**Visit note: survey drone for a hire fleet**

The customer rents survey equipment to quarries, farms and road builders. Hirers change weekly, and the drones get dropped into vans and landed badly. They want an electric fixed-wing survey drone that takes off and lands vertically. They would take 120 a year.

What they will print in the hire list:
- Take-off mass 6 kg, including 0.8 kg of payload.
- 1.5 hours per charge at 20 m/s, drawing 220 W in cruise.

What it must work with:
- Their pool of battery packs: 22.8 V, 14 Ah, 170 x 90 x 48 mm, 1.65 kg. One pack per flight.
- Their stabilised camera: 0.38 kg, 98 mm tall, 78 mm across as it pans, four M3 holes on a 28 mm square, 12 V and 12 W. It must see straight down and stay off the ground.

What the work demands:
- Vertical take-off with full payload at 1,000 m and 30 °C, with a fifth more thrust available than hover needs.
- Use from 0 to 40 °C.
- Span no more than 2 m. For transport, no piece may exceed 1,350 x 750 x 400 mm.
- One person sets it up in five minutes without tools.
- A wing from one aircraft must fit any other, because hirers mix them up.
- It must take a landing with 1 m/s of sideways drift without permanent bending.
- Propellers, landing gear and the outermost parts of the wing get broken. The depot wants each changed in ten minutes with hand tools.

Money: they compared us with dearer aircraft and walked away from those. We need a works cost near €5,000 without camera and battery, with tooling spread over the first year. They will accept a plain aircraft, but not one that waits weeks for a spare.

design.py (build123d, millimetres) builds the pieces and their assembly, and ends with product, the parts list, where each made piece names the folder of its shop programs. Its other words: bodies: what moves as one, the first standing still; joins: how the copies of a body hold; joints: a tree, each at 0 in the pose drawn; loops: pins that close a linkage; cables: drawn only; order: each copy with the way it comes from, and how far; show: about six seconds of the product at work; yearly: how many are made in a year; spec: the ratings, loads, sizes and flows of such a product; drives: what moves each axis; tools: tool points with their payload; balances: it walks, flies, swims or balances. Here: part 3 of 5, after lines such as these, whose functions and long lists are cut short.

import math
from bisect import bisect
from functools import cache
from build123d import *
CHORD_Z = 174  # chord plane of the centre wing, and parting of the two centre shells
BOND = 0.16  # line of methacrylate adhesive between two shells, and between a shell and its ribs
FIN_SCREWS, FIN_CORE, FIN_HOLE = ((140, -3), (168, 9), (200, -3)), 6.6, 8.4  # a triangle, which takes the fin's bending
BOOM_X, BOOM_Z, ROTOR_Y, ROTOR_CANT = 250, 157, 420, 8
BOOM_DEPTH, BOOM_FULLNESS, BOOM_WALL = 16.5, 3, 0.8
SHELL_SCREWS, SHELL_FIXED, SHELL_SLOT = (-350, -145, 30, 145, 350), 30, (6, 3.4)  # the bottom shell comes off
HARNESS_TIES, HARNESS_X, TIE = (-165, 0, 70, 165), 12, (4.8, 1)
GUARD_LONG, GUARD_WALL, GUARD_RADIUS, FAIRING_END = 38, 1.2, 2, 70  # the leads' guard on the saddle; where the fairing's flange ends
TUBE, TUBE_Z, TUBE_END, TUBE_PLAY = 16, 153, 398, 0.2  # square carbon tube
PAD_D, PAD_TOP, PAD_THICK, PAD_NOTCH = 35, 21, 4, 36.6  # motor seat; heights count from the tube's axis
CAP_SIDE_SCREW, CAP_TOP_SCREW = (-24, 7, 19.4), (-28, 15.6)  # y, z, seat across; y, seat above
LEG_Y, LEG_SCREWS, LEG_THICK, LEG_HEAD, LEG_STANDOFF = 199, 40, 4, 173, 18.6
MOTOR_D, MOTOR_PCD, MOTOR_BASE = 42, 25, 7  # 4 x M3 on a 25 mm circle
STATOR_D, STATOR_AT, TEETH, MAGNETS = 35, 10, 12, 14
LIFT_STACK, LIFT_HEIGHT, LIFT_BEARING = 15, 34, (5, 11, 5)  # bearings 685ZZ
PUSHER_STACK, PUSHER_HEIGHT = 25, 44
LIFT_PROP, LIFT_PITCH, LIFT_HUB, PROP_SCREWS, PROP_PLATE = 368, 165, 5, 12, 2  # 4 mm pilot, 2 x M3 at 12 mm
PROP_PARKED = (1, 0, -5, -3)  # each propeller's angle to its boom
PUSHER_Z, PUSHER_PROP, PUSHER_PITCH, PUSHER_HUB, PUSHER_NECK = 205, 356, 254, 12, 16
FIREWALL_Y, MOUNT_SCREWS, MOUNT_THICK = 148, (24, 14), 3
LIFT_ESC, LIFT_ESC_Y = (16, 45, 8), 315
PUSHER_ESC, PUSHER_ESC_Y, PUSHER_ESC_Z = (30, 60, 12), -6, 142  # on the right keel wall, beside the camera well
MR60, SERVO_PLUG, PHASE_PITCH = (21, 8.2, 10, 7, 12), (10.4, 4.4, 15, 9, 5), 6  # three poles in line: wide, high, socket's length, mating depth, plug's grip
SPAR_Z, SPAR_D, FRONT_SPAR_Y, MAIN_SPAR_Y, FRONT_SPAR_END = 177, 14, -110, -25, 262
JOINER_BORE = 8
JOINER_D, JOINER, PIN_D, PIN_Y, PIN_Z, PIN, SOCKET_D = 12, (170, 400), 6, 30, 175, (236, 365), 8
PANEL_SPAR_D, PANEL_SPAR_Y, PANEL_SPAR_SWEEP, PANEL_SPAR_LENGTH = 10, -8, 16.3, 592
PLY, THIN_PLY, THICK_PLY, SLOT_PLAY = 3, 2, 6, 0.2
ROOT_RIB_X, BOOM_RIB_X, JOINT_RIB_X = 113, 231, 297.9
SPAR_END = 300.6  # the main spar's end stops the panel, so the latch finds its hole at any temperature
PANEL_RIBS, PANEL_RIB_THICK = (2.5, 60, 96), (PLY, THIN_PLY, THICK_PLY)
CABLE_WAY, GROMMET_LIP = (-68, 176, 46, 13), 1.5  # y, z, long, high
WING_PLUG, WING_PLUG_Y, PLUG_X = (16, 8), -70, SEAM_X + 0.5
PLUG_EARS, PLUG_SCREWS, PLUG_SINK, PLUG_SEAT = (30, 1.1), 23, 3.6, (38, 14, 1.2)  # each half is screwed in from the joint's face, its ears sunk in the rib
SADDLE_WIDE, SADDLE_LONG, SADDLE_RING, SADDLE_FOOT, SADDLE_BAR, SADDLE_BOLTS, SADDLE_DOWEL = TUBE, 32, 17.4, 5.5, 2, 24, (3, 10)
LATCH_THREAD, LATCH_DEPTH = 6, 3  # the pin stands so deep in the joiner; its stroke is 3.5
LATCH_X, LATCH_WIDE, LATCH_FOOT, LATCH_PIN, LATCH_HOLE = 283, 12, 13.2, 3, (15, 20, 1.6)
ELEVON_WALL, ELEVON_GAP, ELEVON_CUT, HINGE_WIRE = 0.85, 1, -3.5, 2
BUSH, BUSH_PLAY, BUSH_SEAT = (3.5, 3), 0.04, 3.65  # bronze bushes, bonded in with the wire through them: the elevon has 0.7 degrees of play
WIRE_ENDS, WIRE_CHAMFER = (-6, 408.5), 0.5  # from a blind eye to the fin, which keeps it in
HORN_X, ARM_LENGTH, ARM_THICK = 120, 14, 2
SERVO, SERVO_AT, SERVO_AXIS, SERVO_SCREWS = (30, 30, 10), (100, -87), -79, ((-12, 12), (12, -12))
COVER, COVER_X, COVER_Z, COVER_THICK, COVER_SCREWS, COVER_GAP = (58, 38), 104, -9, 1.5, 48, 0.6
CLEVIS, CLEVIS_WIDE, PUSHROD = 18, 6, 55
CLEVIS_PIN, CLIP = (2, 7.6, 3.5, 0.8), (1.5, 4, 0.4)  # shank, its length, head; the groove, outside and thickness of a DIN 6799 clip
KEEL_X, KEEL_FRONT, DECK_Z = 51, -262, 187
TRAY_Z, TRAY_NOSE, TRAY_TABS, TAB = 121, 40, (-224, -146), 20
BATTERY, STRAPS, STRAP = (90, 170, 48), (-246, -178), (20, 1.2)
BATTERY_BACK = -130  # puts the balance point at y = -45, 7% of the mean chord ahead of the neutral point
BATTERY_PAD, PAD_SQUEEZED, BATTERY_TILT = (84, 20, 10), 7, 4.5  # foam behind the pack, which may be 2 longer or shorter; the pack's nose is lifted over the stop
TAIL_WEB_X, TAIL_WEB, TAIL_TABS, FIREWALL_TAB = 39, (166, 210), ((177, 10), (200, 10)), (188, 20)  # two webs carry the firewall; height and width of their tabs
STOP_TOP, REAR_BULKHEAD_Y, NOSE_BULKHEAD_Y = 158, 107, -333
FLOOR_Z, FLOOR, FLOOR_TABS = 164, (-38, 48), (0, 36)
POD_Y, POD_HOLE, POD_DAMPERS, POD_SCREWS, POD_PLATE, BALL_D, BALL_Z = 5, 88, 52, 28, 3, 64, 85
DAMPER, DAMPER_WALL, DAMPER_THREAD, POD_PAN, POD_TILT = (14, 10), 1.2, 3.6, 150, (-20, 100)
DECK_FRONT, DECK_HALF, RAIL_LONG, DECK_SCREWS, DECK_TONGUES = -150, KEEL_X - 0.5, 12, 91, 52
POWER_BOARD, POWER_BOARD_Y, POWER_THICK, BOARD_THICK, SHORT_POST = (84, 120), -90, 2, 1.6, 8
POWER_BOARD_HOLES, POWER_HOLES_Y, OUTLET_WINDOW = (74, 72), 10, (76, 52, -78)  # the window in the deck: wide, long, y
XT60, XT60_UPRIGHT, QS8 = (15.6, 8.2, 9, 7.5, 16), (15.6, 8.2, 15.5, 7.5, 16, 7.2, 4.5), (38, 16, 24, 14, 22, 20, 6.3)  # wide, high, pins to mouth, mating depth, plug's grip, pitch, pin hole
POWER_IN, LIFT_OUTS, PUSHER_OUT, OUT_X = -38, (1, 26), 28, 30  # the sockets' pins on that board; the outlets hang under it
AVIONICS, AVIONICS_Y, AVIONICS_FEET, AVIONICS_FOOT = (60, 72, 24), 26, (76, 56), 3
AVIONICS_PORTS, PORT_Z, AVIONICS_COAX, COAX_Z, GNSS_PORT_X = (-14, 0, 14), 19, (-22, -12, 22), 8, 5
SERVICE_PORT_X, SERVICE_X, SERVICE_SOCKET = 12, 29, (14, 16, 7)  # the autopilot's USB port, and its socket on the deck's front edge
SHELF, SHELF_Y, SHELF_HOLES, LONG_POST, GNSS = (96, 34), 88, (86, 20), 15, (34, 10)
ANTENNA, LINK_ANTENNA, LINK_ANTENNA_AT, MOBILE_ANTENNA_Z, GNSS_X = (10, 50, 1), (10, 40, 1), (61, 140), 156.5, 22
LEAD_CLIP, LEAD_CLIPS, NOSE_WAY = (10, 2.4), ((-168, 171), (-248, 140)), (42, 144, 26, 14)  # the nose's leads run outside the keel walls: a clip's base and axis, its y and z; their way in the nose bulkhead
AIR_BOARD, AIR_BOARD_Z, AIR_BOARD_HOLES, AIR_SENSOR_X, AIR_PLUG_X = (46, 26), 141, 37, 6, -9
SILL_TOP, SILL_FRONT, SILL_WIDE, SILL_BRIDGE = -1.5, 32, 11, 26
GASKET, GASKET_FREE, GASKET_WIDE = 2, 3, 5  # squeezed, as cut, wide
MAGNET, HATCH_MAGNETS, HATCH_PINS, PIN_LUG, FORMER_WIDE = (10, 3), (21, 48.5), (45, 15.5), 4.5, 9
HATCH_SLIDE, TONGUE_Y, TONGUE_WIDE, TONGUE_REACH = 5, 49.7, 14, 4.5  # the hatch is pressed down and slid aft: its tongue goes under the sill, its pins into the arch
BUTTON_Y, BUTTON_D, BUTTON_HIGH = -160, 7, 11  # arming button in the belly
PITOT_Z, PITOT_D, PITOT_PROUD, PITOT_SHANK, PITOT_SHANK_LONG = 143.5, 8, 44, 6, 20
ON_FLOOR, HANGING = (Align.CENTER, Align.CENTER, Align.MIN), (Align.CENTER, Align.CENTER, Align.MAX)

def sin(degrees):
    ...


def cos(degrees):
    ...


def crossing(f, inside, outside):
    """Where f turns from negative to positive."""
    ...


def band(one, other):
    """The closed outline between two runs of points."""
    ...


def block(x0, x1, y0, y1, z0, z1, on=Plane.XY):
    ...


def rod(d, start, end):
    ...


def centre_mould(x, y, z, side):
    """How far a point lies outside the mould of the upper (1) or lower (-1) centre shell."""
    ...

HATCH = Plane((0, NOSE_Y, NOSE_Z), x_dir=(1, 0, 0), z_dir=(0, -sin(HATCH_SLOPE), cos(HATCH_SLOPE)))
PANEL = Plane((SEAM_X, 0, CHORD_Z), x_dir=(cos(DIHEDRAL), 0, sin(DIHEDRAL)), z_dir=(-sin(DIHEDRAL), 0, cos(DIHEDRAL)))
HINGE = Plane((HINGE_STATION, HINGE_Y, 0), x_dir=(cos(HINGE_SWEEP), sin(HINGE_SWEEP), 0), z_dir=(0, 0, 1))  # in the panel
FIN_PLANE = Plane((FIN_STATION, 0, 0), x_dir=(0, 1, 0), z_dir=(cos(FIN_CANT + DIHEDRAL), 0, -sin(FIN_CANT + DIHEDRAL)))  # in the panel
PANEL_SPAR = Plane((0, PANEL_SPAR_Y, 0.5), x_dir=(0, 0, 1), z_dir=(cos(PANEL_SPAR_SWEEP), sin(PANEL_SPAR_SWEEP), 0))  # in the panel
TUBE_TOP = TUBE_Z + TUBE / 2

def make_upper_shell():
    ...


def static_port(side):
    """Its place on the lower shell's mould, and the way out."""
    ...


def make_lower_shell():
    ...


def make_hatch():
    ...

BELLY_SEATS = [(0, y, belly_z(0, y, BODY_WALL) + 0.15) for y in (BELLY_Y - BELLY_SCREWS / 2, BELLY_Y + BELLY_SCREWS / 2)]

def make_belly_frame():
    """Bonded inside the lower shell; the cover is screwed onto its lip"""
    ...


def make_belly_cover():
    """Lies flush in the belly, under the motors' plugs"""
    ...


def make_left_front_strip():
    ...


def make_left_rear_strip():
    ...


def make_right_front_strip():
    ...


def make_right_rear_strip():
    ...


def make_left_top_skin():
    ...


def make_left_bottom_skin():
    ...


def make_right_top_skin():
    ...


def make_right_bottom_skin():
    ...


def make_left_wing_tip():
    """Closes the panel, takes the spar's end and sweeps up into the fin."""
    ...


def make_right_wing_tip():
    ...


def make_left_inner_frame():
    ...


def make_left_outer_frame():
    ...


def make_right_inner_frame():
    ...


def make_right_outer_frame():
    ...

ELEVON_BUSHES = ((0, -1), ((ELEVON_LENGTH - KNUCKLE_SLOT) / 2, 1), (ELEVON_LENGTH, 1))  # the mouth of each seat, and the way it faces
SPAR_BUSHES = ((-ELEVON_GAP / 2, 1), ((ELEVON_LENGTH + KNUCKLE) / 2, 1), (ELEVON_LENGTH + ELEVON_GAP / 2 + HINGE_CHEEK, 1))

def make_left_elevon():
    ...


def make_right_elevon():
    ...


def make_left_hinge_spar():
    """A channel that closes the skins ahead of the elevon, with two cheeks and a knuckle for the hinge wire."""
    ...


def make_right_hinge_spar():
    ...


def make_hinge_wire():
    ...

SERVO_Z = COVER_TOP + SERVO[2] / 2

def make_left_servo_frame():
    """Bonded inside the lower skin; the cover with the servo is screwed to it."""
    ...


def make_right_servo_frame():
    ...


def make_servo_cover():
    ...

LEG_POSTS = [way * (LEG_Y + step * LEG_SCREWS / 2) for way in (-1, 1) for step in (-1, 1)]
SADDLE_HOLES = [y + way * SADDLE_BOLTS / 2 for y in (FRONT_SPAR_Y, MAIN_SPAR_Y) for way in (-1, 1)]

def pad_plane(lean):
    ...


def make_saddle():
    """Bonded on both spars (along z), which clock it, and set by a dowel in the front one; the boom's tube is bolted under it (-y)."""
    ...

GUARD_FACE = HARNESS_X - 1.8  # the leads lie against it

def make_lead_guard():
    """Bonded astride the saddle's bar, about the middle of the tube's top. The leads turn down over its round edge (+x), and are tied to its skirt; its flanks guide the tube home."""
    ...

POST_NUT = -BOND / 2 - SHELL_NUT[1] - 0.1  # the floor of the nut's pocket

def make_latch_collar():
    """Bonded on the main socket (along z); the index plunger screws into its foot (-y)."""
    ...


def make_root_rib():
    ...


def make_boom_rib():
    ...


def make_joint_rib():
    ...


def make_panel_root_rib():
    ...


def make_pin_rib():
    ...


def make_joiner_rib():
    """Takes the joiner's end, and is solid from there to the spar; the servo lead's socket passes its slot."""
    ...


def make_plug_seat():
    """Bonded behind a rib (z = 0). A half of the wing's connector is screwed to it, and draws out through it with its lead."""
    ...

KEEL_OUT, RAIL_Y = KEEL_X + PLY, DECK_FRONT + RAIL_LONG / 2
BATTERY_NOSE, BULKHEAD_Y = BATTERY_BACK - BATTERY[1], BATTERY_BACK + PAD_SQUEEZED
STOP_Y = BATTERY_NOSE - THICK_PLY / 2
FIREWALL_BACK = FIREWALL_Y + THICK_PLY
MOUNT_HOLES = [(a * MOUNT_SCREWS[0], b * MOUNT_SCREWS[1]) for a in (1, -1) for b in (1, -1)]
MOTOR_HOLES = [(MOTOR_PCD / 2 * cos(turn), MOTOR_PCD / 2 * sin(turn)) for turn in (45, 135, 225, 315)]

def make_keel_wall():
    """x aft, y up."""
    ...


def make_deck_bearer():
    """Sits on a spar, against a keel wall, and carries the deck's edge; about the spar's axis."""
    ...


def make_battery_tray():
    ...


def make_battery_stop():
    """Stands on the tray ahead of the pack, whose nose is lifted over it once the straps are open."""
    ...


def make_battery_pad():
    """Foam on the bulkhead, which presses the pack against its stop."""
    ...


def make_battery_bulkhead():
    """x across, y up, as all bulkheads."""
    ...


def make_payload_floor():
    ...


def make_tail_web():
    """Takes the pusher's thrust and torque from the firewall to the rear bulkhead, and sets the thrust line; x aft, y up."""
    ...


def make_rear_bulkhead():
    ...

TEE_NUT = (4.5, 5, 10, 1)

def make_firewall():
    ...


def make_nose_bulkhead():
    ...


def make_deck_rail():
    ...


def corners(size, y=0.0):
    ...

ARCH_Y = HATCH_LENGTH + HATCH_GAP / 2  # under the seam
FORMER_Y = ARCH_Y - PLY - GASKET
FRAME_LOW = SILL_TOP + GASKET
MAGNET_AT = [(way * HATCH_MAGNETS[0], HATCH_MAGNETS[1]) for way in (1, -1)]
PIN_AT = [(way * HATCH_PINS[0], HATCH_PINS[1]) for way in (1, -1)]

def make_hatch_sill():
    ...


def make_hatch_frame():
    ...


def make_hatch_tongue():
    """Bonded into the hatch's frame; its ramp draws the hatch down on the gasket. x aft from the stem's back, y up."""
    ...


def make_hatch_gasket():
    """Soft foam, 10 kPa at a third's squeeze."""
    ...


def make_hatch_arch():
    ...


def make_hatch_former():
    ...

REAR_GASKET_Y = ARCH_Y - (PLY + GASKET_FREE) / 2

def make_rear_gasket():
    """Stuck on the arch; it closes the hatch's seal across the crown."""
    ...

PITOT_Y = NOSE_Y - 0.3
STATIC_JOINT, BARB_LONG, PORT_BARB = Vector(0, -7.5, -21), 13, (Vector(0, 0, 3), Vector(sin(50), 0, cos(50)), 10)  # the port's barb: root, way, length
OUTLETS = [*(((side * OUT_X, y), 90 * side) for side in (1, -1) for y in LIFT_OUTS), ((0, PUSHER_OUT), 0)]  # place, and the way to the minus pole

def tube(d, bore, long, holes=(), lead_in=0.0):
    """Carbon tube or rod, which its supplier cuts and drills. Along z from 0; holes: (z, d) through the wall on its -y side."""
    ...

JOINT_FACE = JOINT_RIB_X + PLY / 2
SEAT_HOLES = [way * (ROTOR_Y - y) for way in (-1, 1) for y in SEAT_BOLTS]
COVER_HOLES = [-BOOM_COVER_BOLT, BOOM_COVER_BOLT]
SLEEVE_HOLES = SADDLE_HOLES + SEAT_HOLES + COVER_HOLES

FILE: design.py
def motor_bell(stack, high, pusher=False):
    """Flux ring, magnets, spoked top and shaft."""
    rim = high - 1.5
    with BuildPart() as part:
        with Locations((0, 0, MOTOR_BASE + 0.8)):
            Cylinder(MOTOR_D / 2, rim - MOTOR_BASE - 0.8, align=ON_FLOOR)
            chamfer(part.edges().group_by(Axis.Z)[-1], 1.5)
            Cylinder(MOTOR_D / 2 - 1.2, rim - MOTOR_BASE - 3.8, align=ON_FLOOR, mode=Mode.SUBTRACT)
        with Locations((0, 0, STATOR_AT + stack / 2)):
            with PolarLocations(STATOR_D / 2 + 1.4, MAGNETS):
                Box(2, 6, stack)
        with Locations((0, 0, rim)):
            with PolarLocations(14, 6):
                Cylinder(3.5, 6, mode=Mode.SUBTRACT)
        add([rod(17, (0, 0, high - 6), (0, 0, high)), rod(6.5, (0, 0, STATOR_AT + stack + 1), (0, 0, high)), rod(LIFT_BEARING[0], (0, 0, 0.5), (0, 0, high))])
        if pusher:  # a neck whose serrated face drives the hub, and a 6 mm shaft with an M6 thread
            add([rod(14, (0, 0, high), (0, 0, high + PUSHER_NECK)), rod(6, (0, 0, high), (0, 0, high + PUSHER_NECK + PUSHER_HUB + 11))])
            with Locations((0, 0, high + PUSHER_NECK)):
                with PolarLocations(5.5, 18):
                    Box(4, 0.7, 0.7, rotation=(45, 0, 0), mode=Mode.SUBTRACT)
        else:
            add(rod(4, (0, 0, high), (0, 0, high + 4)))
            add([rod(3, (0, way * PROP_SCREWS / 2, high - 6), (0, way * PROP_SCREWS / 2, high)) for way in (1, -1)], mode=Mode.SUBTRACT)
    return part.part


def propeller(blade, pitch, hand, hub, bore, screws=0):
    """Blades along y, pulling toward +z when it turns anticlockwise (hand 1) or clockwise (-1) seen from there."""
    def section(r, chord):
        slope = min(math.degrees(math.atan(pitch / (2 * math.pi * r))), 4 + r * hub / 12)
        thick = max(0.09 * chord, 0.9) + max(0, 20 - r) * hub / 28
        steps = [0.02, 0.1, 0.3, 0.55, 0.8, 1]
        sides = [[(chord * (0.42 - u), 0.16 * chord * u * (1 - u) + way * (0.25 + thick * 1.2 * math.sqrt(u) * (1 - u))) for u in steps] for way in (1, -1)]
        return band(*([(-hand * (a * cos(slope) - b * sin(slope)), r, hub / 2 + 0.3 + a * sin(slope) + b * cos(slope)) for a, b in run] for run in sides))
    sections = [section(*row) for row in blade]
    one = Solid.make_loft(sections[:3], ruled=True).fuse(Solid.make_loft(sections[2:]))
    with BuildPart() as part:
        Cylinder(11, hub, align=ON_FLOOR)
        add([one, one.rotate(Axis.Z, 180)])
        add([rod(22, (0, 0, -5), (0, 0, 0)), rod(21, (0, 0, hub), (0, 0, hub + 5))], mode=Mode.SUBTRACT)
        Cylinder(bore / 2, 40, mode=Mode.SUBTRACT)
        if screws:
            with GridLocations(0, screws, 1, 2):
                Cylinder(1.6, 40, mode=Mode.SUBTRACT)
    return part.part


def make_propeller_plate():
    with BuildPart() as part:
        Cylinder(9.5, PROP_PLATE, align=ON_FLOOR)
        Cylinder(2, 10, mode=Mode.SUBTRACT)
        with GridLocations(0, PROP_SCREWS, 1, 2):
            Cylinder(1.6, 10, mode=Mode.SUBTRACT)
    return part.part


def case(size, edge=1.0):
    """A small unit that stands on z = 0."""
    with BuildPart() as part:
        Box(*size, align=ON_FLOOR)
        fillet(part.edges().filter_by(Axis.Y), edge)
    return part.part


def loop(wide, high, band_wide, thick):
    """A strap or tie along y round a bundle that stands on z = 0."""
    with BuildPart() as part:
        with BuildSketch(Plane.XZ):
            with Locations((0, high / 2)):
                RectangleRounded(wide + 2 * thick, high + 2 * thick, thick)
                Rectangle(wide, high, mode=Mode.SUBTRACT)
        extrude(amount=band_wide / 2, both=True)
    return part.part


def make_harness_tie():
    """About the boom's tube and the leads on its +x side."""
    half, reach = TUBE / 2, HARNESS_X + 1.85
    with BuildPart() as part:
        with BuildSketch(Plane.XZ):
            inside = Polygon((-half, -half), (half, -half), (reach, -4.2), (reach, 3), (half, half), (-half, half), align=None)
            offset(amount=TIE[1])
            add(inside, mode=Mode.SUBTRACT)
        extrude(amount=TIE[0] / 2, both=True)
    return part.part


def make_cable_grommet():
    """Lines a rib's cable way."""
    long, high = CABLE_WAY[2:]
    with BuildPart() as part:
        with BuildSketch():
            SlotOverall(long + 2 * GROMMET_LIP, high + 2 * GROMMET_LIP)
            SlotOverall(long - 2 * GROMMET_LIP, high - 2 * GROMMET_LIP, mode=Mode.SUBTRACT)
        extrude(amount=THIN_PLY / 2 + 1, both=True)
        with BuildSketch():
            Rectangle(2 * long, 2 * high)
            SlotOverall(long, high, mode=Mode.SUBTRACT)
        extrude(amount=THIN_PLY / 2, both=True, mode=Mode.SUBTRACT)
    return part.part


def make_servo_case():
    """About its middle; the output points to +x."""
    axis = SERVO_AXIS - SERVO_AT[1]
    with BuildPart() as part:
        Box(*SERVO)
        fillet(part.edges().filter_by(Axis.Z), 1.5)
        add(rod(8.5, (0, axis, 0), (SERVO[0] / 2 + 2.5, axis, 0)))
        add(rod(5.05, (SERVO[0] / 2 - 4, axis, 0), (30, axis, 0)), mode=Mode.SUBTRACT)
        with Locations(*SERVO_SCREWS):
            Cylinder(1, SERVO[2], mode=Mode.SUBTRACT)
    return part.part


def make_servo_arm():
    """The output along z, with its arm toward -y."""
    with BuildPart() as part:
        with BuildSketch():
            Circle(4)
            with Locations((0, -ARM_LENGTH / 2)):
                SlotCenterToCenter(ARM_LENGTH, 5.4, rotation=90)
            with Locations((0, -ARM_LENGTH)):
                Circle(1 + BUSH_PLAY / 2, mode=Mode.SUBTRACT)
        extrude(amount=ARM_THICK / 2, both=True)
        Cylinder(2.5, HORN_X - SERVO_AT[0] - SERVO[0] / 2 + 3.95, align=HANGING)
    return part.part


def make_clevis():
    """The pin's hole along x, the thread along +y."""
    with BuildPart() as part:
        add([block(-CLEVIS_WIDE / 2, CLEVIS_WIDE / 2, -3, 9, -2.6, 2.6), rod(4.6, (0, 8, 0), (0, CLEVIS, 0))])
        add([block(-1.15, 1.15, -4, 7.5, -4, 4), rod(CLEVIS_PIN[0] + BUSH_PLAY / 2, (-4, 0, 0), (4, 0, 0)), rod(2, (0, 10, 0), (0, CLEVIS, 0))], mode=Mode.SUBTRACT)
    return part.part


CLIP_AT = CLEVIS_WIDE + 0.1


def make_clevis_pin():
    """Its head bears at z = 0, and the clip's groove lies just beyond the fork."""
    d, long, head, high = CLEVIS_PIN
    with BuildPart() as part:
        Cylinder(d / 2, long, align=ON_FLOOR)
        chamfer(part.edges().group_by(Axis.Z)[-1], 0.3)
        Cylinder(head / 2, high, align=HANGING)
        with Locations((0, 0, CLIP_AT)):
            add(disc(d, CLIP[2] + 0.05, CLIP[0]), mode=Mode.SUBTRACT)
    return part.part


def make_pin_clip():
    """Open toward +x."""
    groove, outside, thick = CLIP
    with BuildPart() as part:
        with BuildSketch():
            Circle(outside / 2)
            Circle(groove / 2, mode=Mode.SUBTRACT)
            Rectangle(outside, 0.85 * groove, align=(Align.MIN, Align.CENTER), mode=Mode.SUBTRACT)
        extrude(amount=thick)
    return part.part


def make_lead_clip():
    """Stuck on at z = 0; the lead runs along y."""
    base, axis_z = LEAD_CLIP
    with BuildPart() as part:
        Box(base, base, 1, align=ON_FLOOR)
        Box(5, 4, 2 * axis_z, align=ON_FLOOR)
        add(rod(2.6, (0, -3, axis_z), (0, 3, axis_z)), mode=Mode.SUBTRACT)
    return part.part


def make_service_socket():
    """USB-C, its mouth toward -y."""
    with BuildPart() as part:
        add(case(SERVICE_SOCKET))
        with BuildSketch(Plane.XZ.offset(SERVICE_SOCKET[1] / 2)):
            with Locations((0, SERVICE_SOCKET[2] / 2)):
                SlotOverall(8.4, 2.6)
        extrude(amount=-6.2, mode=Mode.SUBTRACT)
    return part.part


def make_latch_body():
    """Its collar bears at z = 0, the thread points up."""
    with BuildPart() as part:
        add([rod(6, (0, 0, 0), (0, 0, LATCH_THREAD)), rod(9, (0, 0, 0), (0, 0, -6))])
        Cylinder(LATCH_PIN / 2 + 0.03, 20, mode=Mode.SUBTRACT)
    return part.part


def make_latch_pin():
    with BuildPart() as part:
        add([rod(LATCH_PIN, (0, 0, -7), (0, 0, LATCH_FOOT - JOINER_D / 2 + LATCH_DEPTH)), rod(11, (0, 0, -6), (0, 0, -11))])
        chamfer(part.edges().group_by(Axis.Z)[-1] + part.edges().group_by(Axis.Z)[0], 0.6)
    return part.part


def plug_ears(z):
    """The flange of a half of the wing's connector, from z upward."""
    with BuildPart() as ears:
        with BuildSketch(Plane.XY.offset(z)):
            Rectangle(PLUG_EARS[0], WING_PLUG[1])
            with GridLocations(PLUG_SCREWS, 0, 2, 1):
                Circle(1.3, mode=Mode.SUBTRACT)
        extrude(amount=PLUG_EARS[1])
    return ears.part


def make_wing_socket():
    """Blind-mate connector for the servo; it mates along z at z = 0."""
    with BuildPart() as part:
        Box(*WING_PLUG, 12, align=HANGING)
        add(plug_ears(-PLY))
        Box(WING_PLUG[0] - 3, WING_PLUG[1] - 3, 6, align=HANGING, mode=Mode.SUBTRACT)
    return part.part


def make_wing_plug():
    with BuildPart() as part:
        Box(*WING_PLUG, 9, align=ON_FLOOR)
        add(plug_ears(PLUG_SINK - PLUG_EARS[1]))
        Box(WING_PLUG[0] - 3.2, WING_PLUG[1] - 3.2, 6.5, align=HANGING)
    return part.part


def power_socket(wide, high, long, deep, grip, pitch, hole):
    """On the board at z = 0, its pins at y = 0, its keyed mouth toward +y."""
    with BuildPart() as part:
        add(block(-wide / 2, wide / 2, -hole / 2 - 1.5, long, 0, high))
        add([rod(hole - 0.3, (way * pitch / 2, 0, 1), (way * pitch / 2, 0, -POWER_THICK - 1)) for way in (1, -1)])
        with BuildSketch(Plane.XZ.offset(-long)):
            with Locations((0, high / 2)):
                add(plug_nose(wide, high))
        extrude(amount=deep, mode=Mode.SUBTRACT)
    return part.part


def upright_socket(wide, high, long, deep, grip, pitch, hole):
    """It stands on the board at y = 0, its keyed mouth toward +y."""
    with BuildPart() as part:
        add(inline_socket(wide, high, long, deep, grip))
        add([rod(hole - 0.3, (way * pitch / 2, 1, high / 2), (way * pitch / 2, -POWER_THICK - 1, high / 2)) for way in (1, -1)])
    return part.part

def plug_nose(wide, high, tight=0.0):
    """The bevelled side, +x, is the minus pole."""
    a, b = (wide + tight) / 2 - 0.9, (high + tight) / 2 - 0.9
    return Face(Wire.make_polygon([(-a, -b), (a - b / 2, -b), (a, -b / 2), (a, b / 2), (a - b / 2, b), (-a, b)]))


def power_plug(wide, high, long, deep, grip, *pins):
    with BuildPart() as part:
        add(block(-wide / 2, wide / 2, long, long + grip, 0.1, high))
        with BuildSketch(Plane.XZ.offset(-long)):
            with Locations((0, high / 2)):
                add(plug_nose(wide, high, tight=0.04))
        extrude(amount=deep - 0.3)
    return part.part


def inline_socket(wide, high, long, deep, grip):
    """It lies on z = 0, its back at y = 0, its keyed mouth toward +y."""
    with BuildPart() as part:
        add(block(-wide / 2, wide / 2, 0, long, 0, high))
        with BuildSketch(Plane.XZ.offset(-long)):
            with Locations((0, high / 2)):
                add(plug_nose(wide, high))
        extrude(amount=deep, mode=Mode.SUBTRACT)
    return part.part


def phase_socket(size):
    return Pos(0, size[1] / 2, max(size[2] - MR60[1], 0) / 2)


LIFT_INLET = Pos(0, -LIFT_ESC[1] / 2, 0) * Rot(0, 0, 180)


def controller(size, inlet=None):
    """A potted speed controller with the socket for its motor's phases at its +y end, and one for its supply."""
    sockets = [phase_socket(size) * inline_socket(*MR60), *([inlet * inline_socket(*XT60)] if inlet else [])]
    with BuildPart() as part:
        add([case(size), *sockets])
    return part.part


def make_button_body():
    """Its flange is bonded inside the shell at z = 0, its collar points down."""
    with BuildPart() as part:
        Cylinder(BUTTON_D, 1.5, align=ON_FLOOR)
        Cylinder(5.5, BUTTON_HIGH, align=ON_FLOOR)
        Cylinder(BUTTON_D / 2, 2.5, align=HANGING)
        Cylinder(2.43, 8, mode=Mode.SUBTRACT)
    return part.part


def make_button_cap():
    with BuildPart() as part:
        Cylinder(2.4, 8)
        fillet(part.edges().group_by(Axis.Z)[0], 1)
    return part.part


def make_pressure_sensor():
    with BuildPart() as part:
        Box(7, 10.5, 4, align=ON_FLOOR)
        with GridLocations(0, 4.6, 1, 2):
            Cylinder(1.4, 10, align=ON_FLOOR)
            with Locations((0, 0, 4)):
                Cylinder(0.5, 6, align=ON_FLOOR, mode=Mode.SUBTRACT)
    return part.part


def make_avionics_unit():
    """Sealed case with flight control, two inertial units, data link and 4G; the satellite receivers' sockets face aft, the others forward."""
    with BuildPart() as part:
        Box(*AVIONICS, align=ON_FLOOR)
        fillet(part.edges().filter_by(Axis.Z), 4)
        with BuildSketch():
            with GridLocations(0, AVIONICS_FEET[1], 1, 2):
                SlotCenterToCenter(AVIONICS_FEET[0], 10)
            with Locations(*corners(AVIONICS_FEET)):
                Circle(1.7, mode=Mode.SUBTRACT)
        extrude(amount=AVIONICS_FOOT)
        with Locations((0, 0, AVIONICS[2])):
            with GridLocations(6, 0, 8, 1):
                Box(3, AVIONICS[1] - 14, 3, mode=Mode.SUBTRACT)
        for d, xs, z, y in ((9, AVIONICS_PORTS, PORT_Z, -AVIONICS[1] / 2 - 6), (6, (*AVIONICS_COAX, SERVICE_PORT_X), COAX_Z, -AVIONICS[1] / 2 - 4), (6, (GNSS_PORT_X, -GNSS_PORT_X), 12, AVIONICS[1] / 2 + 4)):
            add([rod(d, (x, math.copysign(AVIONICS[1] / 2 - 2, y), z), (x, y, z)) for x in xs])
    return part.part


POD_TOP = FLOOR_Z - DAMPER[1] - POD_PLATE
POD_BASE, POD_LENS, POD_LENS_Y = 18, (26, 2), -24
ROTOR_TOP, YOKE_TOP = POD_TOP - POD_BASE - 0.3 - BALL_Z, BALL_D / 2 + 8


def make_pod_base():
    """Pan motor and electronics, hanging from z = 0."""
    with BuildPart() as part:
        Cylinder(28, POD_BASE, align=HANGING)
        chamfer(part.edges().group_by(Axis.Z)[0], 2)
        add(rod(20.1, (0, 0, -POD_BASE), (0, 0, -8)), mode=Mode.SUBTRACT)
        with Locations(*corners((POD_SCREWS,) * 2)):
            Cylinder(1.5, 6, align=HANGING, mode=Mode.SUBTRACT)
    return part.part


def make_pod_rotor():
    """The pan motor's bell and hollow shaft, about the ball's centre."""
    with BuildPart() as part:
        add([rod(52, (0, 0, YOKE_TOP), (0, 0, ROTOR_TOP)), rod(20, (0, 0, ROTOR_TOP), (0, 0, ROTOR_TOP + 10))])
        add(rod(6, (0, 0, YOKE_TOP), (0, 0, ROTOR_TOP + 10)), mode=Mode.SUBTRACT)
    return part.part


def make_pod_yoke():
    """About the ball's centre; its arms hold the tilt motor and its bearing."""
    with BuildPart() as part:
        with BuildSketch(Plane.YZ):
            Circle(12)
            Rectangle(24, YOKE_TOP, align=(Align.CENTER, Align.MIN))
        extrude(amount=37, both=True)
        add(block(-29.5, 29.5, -20, 20, -20, BALL_D / 2 + 3), mode=Mode.SUBTRACT)
        add(rod(52, (0, 0, BALL_D / 2 + 3), (0, 0, YOKE_TOP)))
        add(rod(12.1, (-35, 0, 0), (35, 0, 0)), mode=Mode.SUBTRACT)
    return part.part


def make_pod_camera():
    with BuildPart() as part:
        Sphere(BALL_D / 2, rotation=(0, 90, 0))
        Box(58.4, 56, BALL_D + 2, mode=Mode.INTERSECT)
        add(rod(12, (-34.8, 0, 0), (34.8, 0, 0)))
        add(rod(POD_LENS[0], (0, POD_LENS_Y, 0), (0, -40, 0)), mode=Mode.SUBTRACT)  # the lens lies in a hood
    return part.part


def screw(d, long, head_d, head_high, domed=True):
    with BuildPart() as part:
        Cylinder(head_d / 2, head_high, align=ON_FLOOR)
        if domed:
            fillet(part.edges().group_by(Axis.Z)[-1], head_high * 0.8)
        Cylinder(d / 2, long, align=HANGING)
        with BuildSketch(Plane.XY.offset(head_high)):
            RegularPolygon(d / 3, 6, major_radius=False)
        extrude(amount=-head_high * 0.6, mode=Mode.SUBTRACT)
    return part.part


def button_screw(long):
    return screw(3, long, 5.7, 1.65)


def hexagon(across, high, bore):
    with BuildPart() as part:
        with BuildSketch():
            RegularPolygon(across / 2, 6, major_radius=False)
            Circle(bore / 2, mode=Mode.SUBTRACT)
        extrude(amount=high)
    return part.part


def disc(d, high, bore=0.0, align=ON_FLOOR):
    with BuildPart() as part:
        Cylinder(d / 2, high, align=align)
        if bore:
            Cylinder(bore / 2, high, align=align, mode=Mode.SUBTRACT)
    return part.part


def make_tee_nut():
    """The flange bears at z = 0, the barrel points down."""
    with BuildPart() as part:
        Cylinder(TEE_NUT[0] / 2, TEE_NUT[1], align=HANGING)
        Cylinder(TEE_NUT[2] / 2, TEE_NUT[3], align=ON_FLOOR)
        Cylinder(1.5, 20, mode=Mode.SUBTRACT)
    return part.part


def make_damper():
    """A hollow silicone ball with a nut moulded into each end; the nuts are its bump stop."""
    d, high = DAMPER
    with BuildPart() as part:
        with Locations((0, 0, high / 2)):
            Sphere(d / 2)
            Box(d, d, high, mode=Mode.INTERSECT)
        add((Pos(0, 0, high / 2) * Solid.make_sphere(d / 2 - DAMPER_WALL)) & block(-d, d, -d, d, DAMPER_WALL, high - DAMPER_WALL), mode=Mode.SUBTRACT)
        add([rod(5.5, (0, 0, z), (0, 0, z + DAMPER_THREAD)) for z in (0, high - DAMPER_THREAD)])
        Cylinder(1.5, high, align=ON_FLOOR, mode=Mode.SUBTRACT)
    return part.part


def make_motor_bearing():
    bore, outer, wide = LIFT_BEARING
    return disc(outer, wide, bore + 0.04)


def make_lock_nut():
    with BuildPart() as part:
        add(hexagon(10, 5.2, 6))
        Cylinder(4.7, 7, align=ON_FLOOR)
        Cylinder(3, 7, align=ON_FLOOR, mode=Mode.SUBTRACT)
    return part.part


# ================================================================ where the pieces go
def facing(origin, z=(0, 0, 1), x=None):
    return Location(Plane(origin, x_dir=x, z_dir=z))


def lengthwise(x, y=0.0, z=0.0):
    """The place of a rib or spar: its x aft, its y up."""
    return facing((x, y, z), (1, 0, 0), (0, 1, 0))


def across(y, x=0.0, z=0.0):
    """The place of a bulkhead: its y up, its z forward."""
    return facing((x, y, z), (0, -1, 0), (1, 0, 0))


def twin(place, flip="x"):
    """The same place on the right-hand side, for a piece that is handed or symmetric along that axis of its own."""
    plane = Plane(place)
    origin, x, z = (Vector(-v.X, v.Y, v.Z) for v in (plane.origin, plane.x_dir, plane.z_dir))
    return facing(origin, z * (-1 if flip == "z" else 1), x * (-1 if flip == "x" else 1))


def both(*places, flip="x"):
    return [*places, *(twin(place, flip) for place in places)]


def on_motor(z):
    return [place * Pos(0, 0, z) for place in LIFT_MOTORS]


OVER = Rot(180, 0, 0)
WING, LID = Location(PANEL), Location(HATCH)
ELEVON, FIN_AT = WING * Location(HINGE), WING * Location(FIN_PLANE)
ROTORS = {"front left": (1, -1), "rear right": (-1, 1), "front right": (-1, -1), "rear left": (1, 1)}  # the first two turn clockwise
STATIONS = [(Pos(side * BOOM_X, end * ROTOR_Y, TUBE_Z) * Rot(0, 0, 90 + 90 * end), -side * end) for side, end in ROTORS.values()]  # a seat's place and lean
LIFT_MOTORS = [place * Location(pad_plane(lean)) for place, lean in STATIONS]
BELLS = [place * Rot(0, 0, angle) for place, angle in zip(LIFT_MOTORS, PROP_PARKED)]
PUSHER = facing((0, FIREWALL_BACK + MOUNT_THICK, PUSHER_Z), (0, 1, 0), (1, 0, 0))
PUSHER_SEAT = PUSHER_HEIGHT + PUSHER_NECK
PITOT = across(PITOT_Y, z=PITOT_Z)
DECK_TOP = DECK_Z + PLY
BOARD = Pos(0, POWER_BOARD_Y, DECK_TOP + LONG_POST)
AIR = across(NOSE_BULKHEAD_Y - SHORT_POST, z=AIR_BOARD_Z)
BOARD_POSTS, AVIONICS_POSTS, SHELF_POSTS, POD_POSTS = corners(POWER_BOARD_HOLES, POWER_BOARD_Y + POWER_HOLES_Y), corners(AVIONICS_FEET, AVIONICS_Y), corners(SHELF_HOLES, SHELF_Y), corners((POD_DAMPERS,) * 2, POD_Y)
*LIFT_SOCKETS, PUSHER_SOCKET = (BOARD * Location(at, turn) * Rot(-90, 0, 0) * Pos(0, 0, -XT60_UPRIGHT[1] / 2) for at, turn in OUTLETS)
BATTERY_SOCKET = BOARD * Pos(0, POWER_IN, POWER_THICK) * Rot(0, 0, 180)
ARM_EYE, HORN_EYE = Vector(HORN_X, SERVO_AXIS, SERVO_Z - ARM_LENGTH), Vector(HORN_X, 0, -ARM_LENGTH)
LINK = ELEVON * Pos((ARM_EYE + HORN_EYE) / 2) * Rot(math.degrees(math.atan2(-SERVO_Z, -SERVO_AXIS)), 0, 0)
CLEVISES = [LINK * Rot(0, 0, turn) * Pos(0, -(ARM_EYE - HORN_EYE).length / 2, 0) for turn in (0, 180)]
CLEVIS_PINS = [place * lengthwise(-CLEVIS_WIDE / 2) for place in CLEVISES]
PLUG_SEATS = [lengthwise(JOINT_FACE - PLY, WING_PLUG_Y, SPAR_Z), lengthwise(PLUG_X + PLUG_SINK, WING_PLUG_Y, SPAR_Z) * OVER]
SOCKET_SCREWS, PANEL_PLUG_SCREWS = (both(*(seat * Pos(way * PLUG_SCREWS / 2, 0, PLUG_EARS[1]) for way in (1, -1))) for seat in PLUG_SEATS)
GUARD = Pos(BOOM_X, WING_PLUG_Y, TUBE_TOP)
CLIP_WAY = Vector(0, *LEAD_CLIPS[0]) - Vector(0, *LEAD_CLIPS[1])
LATCHES = both(Pos(LATCH_X, MAIN_SPAR_Y, SPAR_Z - LATCH_FOOT))
BUTTON = Pos(0, BUTTON_Y, crossing(lambda z: centre_mould(0, BUTTON_Y, z, -1), CHORD_Z, 60) + BOND)
LIFT_CONTROLLERS = both(*(Pos(BOOM_X, end * LIFT_ESC_Y, TUBE_TOP) * Rot(0, 0, 90 - 90 * end) for end in (-1, 1)))
LIFT_PHASES = [place * phase_socket(LIFT_ESC) for place in LIFT_CONTROLLERS]
PUSHER_CONTROLLER = facing((PUSHER_ESC[2] - KEEL_X, PUSHER_ESC_Y, PUSHER_ESC_Z), (-1, 0, 0), (0, 0, 1))
PUSHER_PHASES = PUSHER_CONTROLLER * phase_socket(PUSHER_ESC)
STATIC_PORTS = [facing(at - outward * BOND, -outward, toward - outward * toward.dot(outward)) for at, outward in map(static_port, (1, -1)) for toward in [(PITOT * Pos(STATIC_JOINT)).position - at]]
SERVO_SOCKET = ELEVON * Pos(SERVO_AT[0] - 10, SERVO_AT[1] - 5, SERVO_Z + SERVO[2] / 2) * Rot(0, 0, -90)
BOOM_BELLY = BOOM_Z - BOOM_DEPTH
LEG_X = BOOM_X - LEG_STANDOFF
BOOM_COVERS = {-1: "front boom cover", 1: "rear boom cover"}


def bush_places(bushes):
    return both(*(ELEVON * facing((x - way * BUSH[1], 0, 0), (way, 0, 0)) for x, way in bushes))


PLACES = {
    "Upper shell": [Location()], "Lower shell": [Location()], "Hatch": [LID],
    **{f"{side} {end} strip": [Location()] for side in ("Left", "Right") for end in ("front", "rear")},
    "Belly frame": [Location()], "Belly cover": [Location()], "Belly screw": [Pos(*at) * OVER for at in BELLY_SEATS],
    "Hatch sill": [LID * Pos(0, 0, SILL_TOP - PLY / 2)], "Hatch gasket": [LID * Pos(0, 0, SILL_TOP + GASKET_FREE / 2)], "Hatch frame": [LID * Pos(0, 0, FRAME_LOW + PLY / 2)],
    "Hatch arch": [LID * across(ARCH_Y)], "Hatch former": [LID * across(FORMER_Y)],
    "Sill magnet": [LID * Pos(*at, SILL_TOP + GASKET / 2 - MAGNET[1]) for at in MAGNET_AT], "Hatch magnet": [LID * Pos(*at, SILL_TOP + GASKET / 2) for at in MAGNET_AT],
    "Hatch pin": [LID * facing((x, FORMER_Y - PLY / 2 - 0.5, z), (0, 1, 0)) for x, z in PIN_AT], "Hatch tongue": [LID * lengthwise(0, TONGUE_Y)], "Rear gasket": [LID * across(REAR_GASKET_Y)],
    "Keel wall": both(lengthwise(KEEL_X + PLY / 2), flip="z"), "Battery tray": [Pos(0, 0, TRAY_Z + PLY / 2)], "Payload floor": [Pos(0, 0, FLOOR_Z + PLY / 2)],
    "Nose bulkhead": [across(NOSE_BULKHEAD_Y + PLY / 2)], "Battery bulkhead": [across(BULKHEAD_Y + PLY / 2)], "Rear bulkhead": [across(REAR_BULKHEAD_Y + PLY / 2)],
    "Firewall": [across(FIREWALL_Y + THICK_PLY / 2)], "Firewall nut": [across(FIREWALL_Y, x, PUSHER_Z + z) for x, z in MOUNT_HOLES],
    "Tail web": both(lengthwise(TAIL_WEB_X), flip="z"), "Battery stop": [across(STOP_Y, z=TRAY_Z + PLY)], "Battery pad": [across(BULKHEAD_Y - BATTERY_PAD[2] / 2, z=TRAY_Z + PLY + 1 + BATTERY_PAD[1] / 2)],
    "Deck bearer": both(*(lengthwise(KEEL_X - THICK_PLY / 2, y, SPAR_Z) for y in (FRONT_SPAR_Y, MAIN_SPAR_Y)), flip="z"),
    "Lead clip": both(*(facing((KEEL_OUT, *at), (1, 0, 0), CLIP_WAY.cross(Vector(1, 0, 0))) for at in LEAD_CLIPS)),
    "Deck rail": [Pos(0, RAIL_Y, DECK_Z - THICK_PLY / 2)], "Rail nut": both(Pos(DECK_SCREWS / 2, RAIL_Y, DECK_Z - THICK_PLY) * OVER),
    "Front spar": [lengthwise(-FRONT_SPAR_END, FRONT_SPAR_Y, SPAR_Z)], "Main spar": [lengthwise(-SPAR_END, MAIN_SPAR_Y, SPAR_Z)],
    "Rear socket": both(lengthwise(BOOM_RIB_X - THIN_PLY / 2, PIN_Y, PIN_Z)),
    **{name: both(lengthwise(x, 0, CHORD_Z), flip="z") for name, x in (("Root rib", ROOT_RIB_X), ("Boom rib", BOOM_RIB_X), ("Joint rib", JOINT_RIB_X))},
    "Cable grommet": both(*(lengthwise(x, *CABLE_WAY[:2]) for x in (ROOT_RIB_X, BOOM_RIB_X))),
    "Saddle": both(lengthwise(BOOM_X, FRONT_SPAR_Y, SPAR_Z), flip="z"), "Saddle dowel": both(Pos(BOOM_X, FRONT_SPAR_Y, SPAR_Z - 4) * OVER),
    "Lead guard": both(GUARD, flip="y"), "Guard tie": both(GUARD * facing((GUARD_FACE - 1.05, 0, SADDLE_BAR - TIE[0] / 2), (1, 0, 0), (0, 1, 0))),
    "Latch collar": both(lengthwise(LATCH_X, MAIN_SPAR_Y, SPAR_Z)),
    "Latch body": LATCHES, "Latch pin": LATCHES,
    "Wing socket": both(lengthwise(JOINT_FACE, WING_PLUG_Y, SPAR_Z)), "Wing plug": both(lengthwise(PLUG_X, WING_PLUG_Y, SPAR_Z)),
    "Socket seat": both(PLUG_SEATS[0]), "Socket screw": SOCKET_SCREWS, "Plug seat": both(PLUG_SEATS[1]), "Plug screw": PANEL_PLUG_SCREWS,
    # outer panels
    **{f"Left {name}": [place] for name, place in (("top skin", WING), ("bottom skin", WING), ("inner frame", WING), ("outer frame", WING), ("wing tip", WING), ("hinge spar", ELEVON), ("elevon", ELEVON), ("servo frame", ELEVON))},
    **{f"Right {name}": [twin(place)] for name, place in (("top skin", WING), ("bottom skin", WING), ("inner frame", WING), ("outer frame", WING), ("wing tip", WING), ("hinge spar", ELEVON), ("elevon", ELEVON), ("servo frame", ELEVON))},
    **{name: both(WING * lengthwise(x), flip="z") for name, x in zip(("Panel root rib", "Pin rib", "Joiner rib"), PANEL_RIBS)},
    "Panel spar": both(WING * Location(PANEL_SPAR) * Pos(0, 0, 2)), "Joiner": both(lengthwise(JOINER[0], MAIN_SPAR_Y, SPAR_Z)), "Rear pin": both(lengthwise(PIN[0], PIN_Y, PIN_Z)),
    "Hinge wire": both(ELEVON * lengthwise(WIRE_ENDS[0])),
    "Elevon bush": bush_places(ELEVON_BUSHES), "Hinge bush": bush_places(SPAR_BUSHES), "Horn bush": both(ELEVON * lengthwise(HORN_X - ARM_THICK / 2, 0, -ARM_LENGTH)),
    "Servo cover": both(ELEVON * Pos(COVER_X, SERVO_AT[1], COVER_Z + COVER_THICK / 2), flip="z"),
    "Cover screw": both(*(ELEVON * Pos(COVER_X + way * COVER_SCREWS / 2, SERVO_AT[1], COVER_Z) * OVER for way in (1, -1))),
    "Servo case": both(ELEVON * Pos(*SERVO_AT, SERVO_Z), flip="z"), "Servo arm": both(ELEVON * lengthwise(HORN_X, SERVO_AXIS, SERVO_Z)),
    "Servo socket": both(SERVO_SOCKET), "Servo plug": both(SERVO_SOCKET),
    "Servo screw with nylon patch": both(*(ELEVON * Pos(SERVO_AT[0] + x, SERVO_AT[1] + y, COVER_Z) * OVER for x, y in SERVO_SCREWS)),
    "Pushrod": both(LINK * facing((0, PUSHROD / 2, 0), (0, 1, 0))), "Clevis": both(*CLEVISES), "Clevis pin": both(*CLEVIS_PINS),
    "Pin clip": both(*(place * Pos(0, 0, CLIP_AT) for place in CLEVIS_PINS), flip="y"),
    "Clevis nut": both(*(place * facing((0, CLEVIS, 0), (0, 1, 0), (1, 0, 0)) for place in CLEVISES)),
    "Fin shell A": [FIN_AT, twin(FIN_AT * Rot(0, 180, 0))], "Fin shell B": [FIN_AT * Rot(0, 180, 0), twin(FIN_AT)], "Fin core": both(FIN_AT, flip="z"),
    "Fin screw with thread lock": both(*(FIN_AT * Pos(*at, FIN_CORE / 2) for at in FIN_SCREWS)), "Fin insert": both(*(FIN_AT * Pos(*at, -FIN_CORE / 2) for at in FIN_SCREWS)),
    # booms
    "Boom tube": both(Pos(BOOM_X, 0, TUBE_Z)),
    **{f"{name} {piece}": [Pos(side * BOOM_X, 0, BOOM_Z)] for name, side in (("Left", 1), ("Right", -1)) for piece in (*BOOM_COVERS.values(), "boom fairing", "boom bottom")},
    "Tube sleeve": both(*(Pos(BOOM_X, y, TUBE_Z - TUBE / 2) for y in SLEEVE_HOLES)), "Boom cover insert": both(*(Pos(BOOM_X, y, TUBE_TOP) * OVER for y in COVER_HOLES)),
    "Boom cover washer": both(*(Pos(BOOM_X, y, TUBE_Z - TUBE / 2) * OVER for y in COVER_HOLES)), "Boom cover bolt with nylon patch": both(*(Pos(BOOM_X, y, TUBE_Z - TUBE / 2 - 0.5) * OVER for y in COVER_HOLES)),
    "Shell post": both(*(Pos(BOOM_X, y, TUBE_Z - TUBE / 2) for y in SHELL_SCREWS)), "Shell nut": both(*(Pos(BOOM_X, y, TUBE_Z - TUBE / 2 + POST_NUT) * Rot(0, 0, 90) for y in SHELL_SCREWS)),
    "Shell washer": both(*(Pos(BOOM_X, y, BOOM_BELLY + 0.15) * OVER for y in SHELL_SCREWS)), "Shell screw with nylon patch": both(*(Pos(BOOM_X, y, BOOM_BELLY - 0.85) * OVER for y in SHELL_SCREWS)),
    "Saddle washer": both(*(Pos(BOOM_X, y, TUBE_Z - TUBE / 2) * OVER for y in SADDLE_HOLES)), "Saddle bolt with thread lock": both(*(Pos(BOOM_X, y, TUBE_Z - TUBE / 2 - 0.5) * OVER for y in SADDLE_HOLES)),
    "Motor seat A": [place for place, lean in STATIONS if lean > 0], "Motor seat B": [place for place, lean in STATIONS if lean < 0],
    "Seat washer": both(*(Pos(BOOM_X, y, TUBE_Z - TUBE / 2) * OVER for y in SEAT_HOLES)), "Seat bolt with thread lock": both(*(Pos(BOOM_X, y, TUBE_Z - TUBE / 2 - 0.5) * OVER for y in SEAT_HOLES)),
    "Boom cap": [place * Pos(0, 0, BOOM_Z - TUBE_Z) for place, lean in STATIONS],
    "Cap side screw with thread lock": [place * facing((way * CAP_SIDE_SCREW[2], *CAP_SIDE_SCREW[:2]), (way, 0, 0)) for place, lean in STATIONS for way in (1, -1)],
    "Cap top screw with thread lock": [place * Pos(0, *CAP_TOP_SCREW) for place, lean in STATIONS],
    "Leg bracket": both(*(Pos(BOOM_X, end * LEG_Y, TUBE_Z) for end in (-1, 1)), flip="y"),
    "Leg": both(*(facing((LEG_X - LEG_THICK / 2, end * LEG_Y, 0), (end, 0, 0), (0, end, 0)) for end in (-1, 1)), flip="z"),
    "Leg screw with thread lock": both(*(facing((LEG_X - LEG_THICK, y, BOOM_Z), (-1, 0, 0)) for y in LEG_POSTS)),
    "Harness tie": both(*(Pos(BOOM_X, y, TUBE_Z) for y in HARNESS_TIES), flip="y"), "Lift phase plug": LIFT_PHASES, "Controller plug": [place * LIFT_INLET for place in LIFT_CONTROLLERS],
    "Lift controller": LIFT_CONTROLLERS, "Controller tie": both(*(Pos(BOOM_X, end * LIFT_ESC_Y, TUBE_TOP - TUBE) for end in (-1, 1))),
    # drives
    "Lift stator": LIFT_MOTORS, "Lift winding": LIFT_MOTORS, "Lift bell": BELLS,
    "Lift bearing": [*on_motor(2), *on_motor(STATOR_AT + LIFT_STACK + 1 - LIFT_BEARING[2])],
    "Lift motor screw with thread lock": [place * Pos(*at, -PAD_THICK) * OVER for place in LIFT_MOTORS for at in MOTOR_HOLES],
    "Clockwise propeller": [place * Pos(0, 0, LIFT_HEIGHT) for place in BELLS[:2]], "Anticlockwise propeller": [place * Pos(0, 0, LIFT_HEIGHT) for place in BELLS[2:]],
    "Propeller plate": [place * Pos(0, 0, LIFT_HEIGHT + LIFT_HUB) for place in BELLS],
    "Propeller screw with thread lock": [place * Pos(0, way * PROP_SCREWS / 2, LIFT_HEIGHT + LIFT_HUB + PROP_PLATE) for place in BELLS for way in (1, -1)],
    "Pusher mount": [PUSHER * Pos(0, 0, -MOUNT_THICK / 2)], "Mount screw with thread lock": [PUSHER * Pos(*at) for at in MOUNT_HOLES],
    "Pusher stator": [PUSHER], "Pusher winding": [PUSHER], "Pusher bell": [PUSHER],
    "Pusher bearing": [PUSHER * Pos(0, 0, z) for z in (2, STATOR_AT + PUSHER_STACK + 1 - LIFT_BEARING[2])],
    "Pusher motor screw with thread lock": [PUSHER * Pos(*at, -MOUNT_THICK) * OVER for at in MOTOR_HOLES],
    "Pusher propeller": [PUSHER * Pos(0, 0, PUSHER_SEAT + PUSHER_HUB) * OVER], "Pusher washer": [PUSHER * Pos(0, 0, PUSHER_SEAT + PUSHER_HUB)], "Pusher nut": [PUSHER * Pos(0, 0, PUSHER_SEAT + PUSHER_HUB + 1.6)],
    "Pusher controller": [PUSHER_CONTROLLER], "Pusher tie": [PUSHER_CONTROLLER], "Pusher phase plug": [PUSHER_PHASES],
    # avionics, supply and payload
    "Avionics deck": [Pos(0, 0, DECK_Z + PLY / 2)], "Deck screw with thread lock": both(Pos(DECK_SCREWS / 2, RAIL_Y, DECK_TOP)),
    "Board spacer": [Pos(*at, DECK_TOP) for at in BOARD_POSTS], "Shelf spacer": [Pos(*at, DECK_TOP) for at in SHELF_POSTS], "Avionics damper": [Pos(*at, DECK_TOP) for at in AVIONICS_POSTS],
    "Spacer screw with thread lock": [Pos(*at, DECK_Z) * OVER for at in BOARD_POSTS + AVIONICS_POSTS + SHELF_POSTS],
    "Unit screw with thread lock": [Pos(*at, DECK_TOP + z) for posts, z in ((BOARD_POSTS, LONG_POST + POWER_THICK), (AVIONICS_POSTS, DAMPER[1] + AVIONICS_FOOT), (SHELF_POSTS, LONG_POST + PLY)) for at in posts],
    "Distribution board": [BOARD], "Lift socket": LIFT_SOCKETS, "Lift plug": LIFT_SOCKETS, "Pusher socket": [PUSHER_SOCKET], "Pusher plug": [PUSHER_SOCKET], "Battery socket": [BATTERY_SOCKET], "Battery plug": [BATTERY_SOCKET],
    "Plug handle": [*LIFT_SOCKETS, PUSHER_SOCKET * Pos(0, 0, XT60_UPRIGHT[1]) * Rot(0, 180, 0)], "Service socket": [Pos(SERVICE_X, DECK_FRONT + SERVICE_SOCKET[1] / 2, DECK_TOP)],
    "Avionics unit": [Pos(0, AVIONICS_Y, DECK_TOP + DAMPER[1])], "Antenna shelf": [Pos(0, SHELF_Y, DECK_TOP + LONG_POST + PLY / 2)], "Satellite receiver": both(Pos(GNSS_X, SHELF_Y, DECK_TOP + LONG_POST + PLY)),
    "Link antenna": both(across(BULKHEAD_Y, *LINK_ANTENNA_AT)), "Mobile antenna": [facing((0, NOSE_BULKHEAD_Y, MOBILE_ANTENNA_Z), (0, -1, 0), (0, 0, 1))],
    "Battery": [Pos(0, BATTERY_BACK - BATTERY[1] / 2, TRAY_Z + PLY)], "Battery strap": [Pos(0, y, TRAY_Z) for y in STRAPS],
    "Pod damper": [Pos(*at, FLOOR_Z - DAMPER[1]) for at in POD_POSTS], "Floor screw with thread lock": [Pos(*at, FLOOR_Z + PLY) for at in POD_POSTS],
    "Damper plate": [Pos(0, POD_Y, POD_TOP + POD_PLATE / 2)], "Plate screw with thread lock": [Pos(*at, POD_TOP) * OVER for at in POD_POSTS], "Pod screw with thread lock": [Pos(*at, POD_TOP + POD_PLATE) for at in corners((POD_SCREWS,) * 2, POD_Y)],
    "Pod base": [Pos(0, POD_Y, POD_TOP)], "Pod rotor": [Pos(0, POD_Y, BALL_Z)], "Pod yoke": [Pos(0, POD_Y, BALL_Z)], "Pod camera": [Pos(0, POD_Y, BALL_Z)], "Pod lens": [across(POD_Y + POD_LENS_Y, z=BALL_Z)],
    "Button body": [BUTTON], "Button cap": [BUTTON],
    "Pitot tube": [PITOT], "Pitot socket": [PITOT], "Static port": STATIC_PORTS,
    "Airspeed board": [AIR], "Pressure sensor": [AIR * Pos(AIR_SENSOR_X, 0, BOARD_THICK) * Rot(0, 0, 90)], "Nose spacer": both(AIR * Pos(AIR_BOARD_HOLES / 2, 0, -SHORT_POST)),
    "Nose screw with thread lock": both(AIR * Pos(AIR_BOARD_HOLES / 2, 0, -SHORT_POST - PLY) * OVER), "Airspeed screw with thread lock": both(AIR * Pos(AIR_BOARD_HOLES / 2, 0, BOARD_THICK)),
}


def placed(name, piece):
    return [place * piece for place in PLACES[name]]


if __name__ == "__main__":
    assembly = Compound(children=[
        PLACES["Upper shell"][0] * make_upper_shell(),  # Upper shell-1
        PLACES["Lower shell"][0] * make_lower_shell(),  # Lower shell-1
        PLACES["Hatch"][0] * make_hatch(),  # Hatch-1
        PLACES["Left front strip"][0] * make_left_front_strip(),  # Left front strip-1
        PLACES["Left rear strip"][0] * make_left_rear_strip(),  # Left rear strip-1
        PLACES["Right front strip"][0] * make_right_front_strip(),  # Right front strip-1
        PLACES["Right rear strip"][0] * make_right_rear_strip(),  # Right rear strip-1
        PLACES["Belly frame"][0] * make_belly_frame(),  # Belly frame-1
        PLACES["Belly cover"][0] * make_belly_cover(),  # Belly cover-1
        *placed("Belly screw", screw(2.2, 6.5, 4.2, 1.8)),  # Belly screw
        PLACES["Hatch sill"][0] * make_hatch_sill(),  # Hatch sill-1
        PLACES["Hatch gasket"][0] * make_hatch_gasket(),  # Hatch gasket-1
        PLACES["Hatch frame"][0] * make_hatch_frame(),  # Hatch frame-1
        PLACES["Hatch arch"][0] * make_hatch_arch(),  # Hatch arch-1
        PLACES["Hatch former"][0] * make_hatch_former(),  # Hatch former-1
        *placed("Sill magnet", disc(*MAGNET)),  # Sill magnet
        *placed("Hatch magnet", disc(*MAGNET)),  # Hatch magnet
        *placed("Hatch pin", disc(3, 10)),  # Hatch pin
        PLACES["Hatch tongue"][0] * make_hatch_tongue(),  # Hatch tongue-1
        PLACES["Rear gasket"][0] * make_rear_gasket(),  # Rear gasket-1
        *placed("Keel wall", make_keel_wall()),  # Keel wall
        PLACES["Battery tray"][0] * make_battery_tray(),  # Battery tray-1
        PLACES["Battery stop"][0] * make_battery_stop(),  # Battery stop-1
        PLACES["Battery pad"][0] * make_battery_pad(),  # Battery pad-1
        *placed("Deck bearer", make_deck_bearer()),  # Deck bearer
        *placed("Lead clip", make_lead_clip()),  # Lead clip
        PLACES["Payload floor"][0] * make_payload_floor(),  # Payload floor-1
        PLACES["Nose bulkhead"][0] * make_nose_bulkhead(),  # Nose bulkhead-1
        PLACES["Battery bulkhead"][0] * make_battery_bulkhead(),  # Battery bulkhead-1

        PLACES["Rear bulkhead"][0] * make_rear_bulkhead(),  # Rear bulkhead-1
        PLACES["Firewall"][0] * make_firewall(),  # Firewall-1
        *placed("Tail web", make_tail_web()),  # Tail web
        *placed("Firewall nut", make_tee_nut()),  # Firewall nut
        PLACES["Deck rail"][0] * make_deck_rail(),  # Deck rail-1
        *placed("Rail nut", make_tee_nut()),  # Rail nut
        PLACES["Front spar"][0] * tube(SPAR_D, JOINER_D, 2 * FRONT_SPAR_END, [(FRONT_SPAR_END + way * BOOM_X, SADDLE_DOWEL[0] + 0.1) for way in (1, -1)]),  # Front spar-1
        PLACES["Main spar"][0] * tube(SPAR_D, JOINER_D + 0.1, 2 * SPAR_END, [(SPAR_END + way * LATCH_X, LATCH_PIN + 0.4) for way in (1, -1)]),  # Main spar-1
        *placed("Rear socket", tube(SOCKET_D, PIN_D + 0.1, JOINT_FACE - BOOM_RIB_X + THIN_PLY / 2)),  # Rear socket
        *placed("Root rib", make_root_rib()),  # Root rib
        *placed("Boom rib", make_boom_rib()),  # Boom rib
        *placed("Joint rib", make_joint_rib()),  # Joint rib
        *placed("Cable grommet", make_cable_grommet()),  # Cable grommet
        *placed("Saddle", make_saddle()),  # Saddle
        *placed("Saddle dowel", disc(*SADDLE_DOWEL)),  # Saddle dowel
        *placed("Lead guard", make_lead_guard()),  # Lead guard
        *placed("Guard tie", loop(GUARD_LONG, 4.7, *TIE)),  # Guard tie
        *placed("Latch collar", make_latch_collar()),  # Latch collar
        *placed("Latch body", make_latch_body()),  # Latch body
        *placed("Latch pin", make_latch_pin()),  # Latch pin
        *placed("Wing socket", make_wing_socket()),  # Wing socket
        *placed("Wing plug", make_wing_plug()),  # Wing plug
        *placed("Socket seat", make_plug_seat()),  # Socket seat
        *placed("Plug seat", make_plug_seat()),  # Plug seat
        *placed("Socket screw", screw(2.2, 6.5, 4.2, 1.8)),  # Socket screw
        *placed("Plug screw", screw(2.2, 6.5, 4.2, 1.8)),  # Plug screw
        PLACES["Left top skin"][0] * make_left_top_skin(),  # Left top skin-1
        PLACES["Left bottom skin"][0] * make_left_bottom_skin(),  # Left bottom skin-1
        PLACES["Left inner frame"][0] * make_left_inner_frame(),  # Left inner frame-1
        PLACES["Left outer frame"][0] * make_left_outer_frame(),  # Left outer frame-1
        PLACES["Left wing tip"][0] * make_left_wing_tip(),  # Left wing tip-1
        PLACES["Left hinge spar"][0] * make_left_hinge_spar(),  # Left hinge spar-1
        PLACES["Left elevon"][0] * make_left_elevon(),  # Left elevon-1
        PLACES["Left servo frame"][0] * make_left_servo_frame(),  # Left servo frame-1
        PLACES["Right top skin"][0] * make_right_top_skin(),  # Right top skin-1
        PLACES["Right bottom skin"][0] * make_right_bottom_skin(),  # Right bottom skin-1
        PLACES["Right inner frame"][0] * make_right_inner_frame(),  # Right inner frame-1
        PLACES["Right outer frame"][0] * make_right_outer_frame(),  # Right outer frame-1
        PLACES["Right wing tip"][0] * make_right_wing_tip(),  # Right wing tip-1
        PLACES["Right hinge spar"][0] * make_right_hinge_spar(),  # Right hinge spar-1
        PLACES["Right elevon"][0] * make_right_elevon(),  # Right elevon-1
        PLACES["Right servo frame"][0] * make_right_servo_frame(),  # Right servo frame-1
        *placed("Panel root rib", make_panel_root_rib()),  # Panel root rib
        *placed("Pin rib", make_pin_rib()),  # Pin rib
        *placed("Joiner rib", make_joiner_rib()),  # Joiner rib
        *placed("Panel spar", tube(PANEL_SPAR_D, PANEL_SPAR_D - 2, PANEL_SPAR_LENGTH - 2)),  # Panel spar
        *placed("Joiner", tube(JOINER_D, JOINER_BORE, JOINER[1] - JOINER[0], [(LATCH_X - JOINER[0], LATCH_PIN + 0.5)], lead_in=0.8)),  # Joiner
        *placed("Rear pin", tube(PIN_D, 0, PIN[1] - PIN[0], lead_in=0.8)),  # Rear pin
        *placed("Hinge wire", make_hinge_wire()),  # Hinge wire
        *placed("Elevon bush", disc(*BUSH, HINGE_WIRE + BUSH_PLAY)),  # Elevon bush
        *placed("Hinge bush", disc(*BUSH, HINGE_WIRE + BUSH_PLAY)),  # Hinge bush
        *placed("Horn bush", disc(BUSH[0], ARM_THICK, 2 + BUSH_PLAY)),  # Horn bush
        *placed("Servo cover", make_servo_cover()),  # Servo cover
        *placed("Cover screw", screw(2.2, 6.5, 4.2, 1.8)),  # Cover screw
        *placed("Servo case", make_servo_case()),  # Servo case
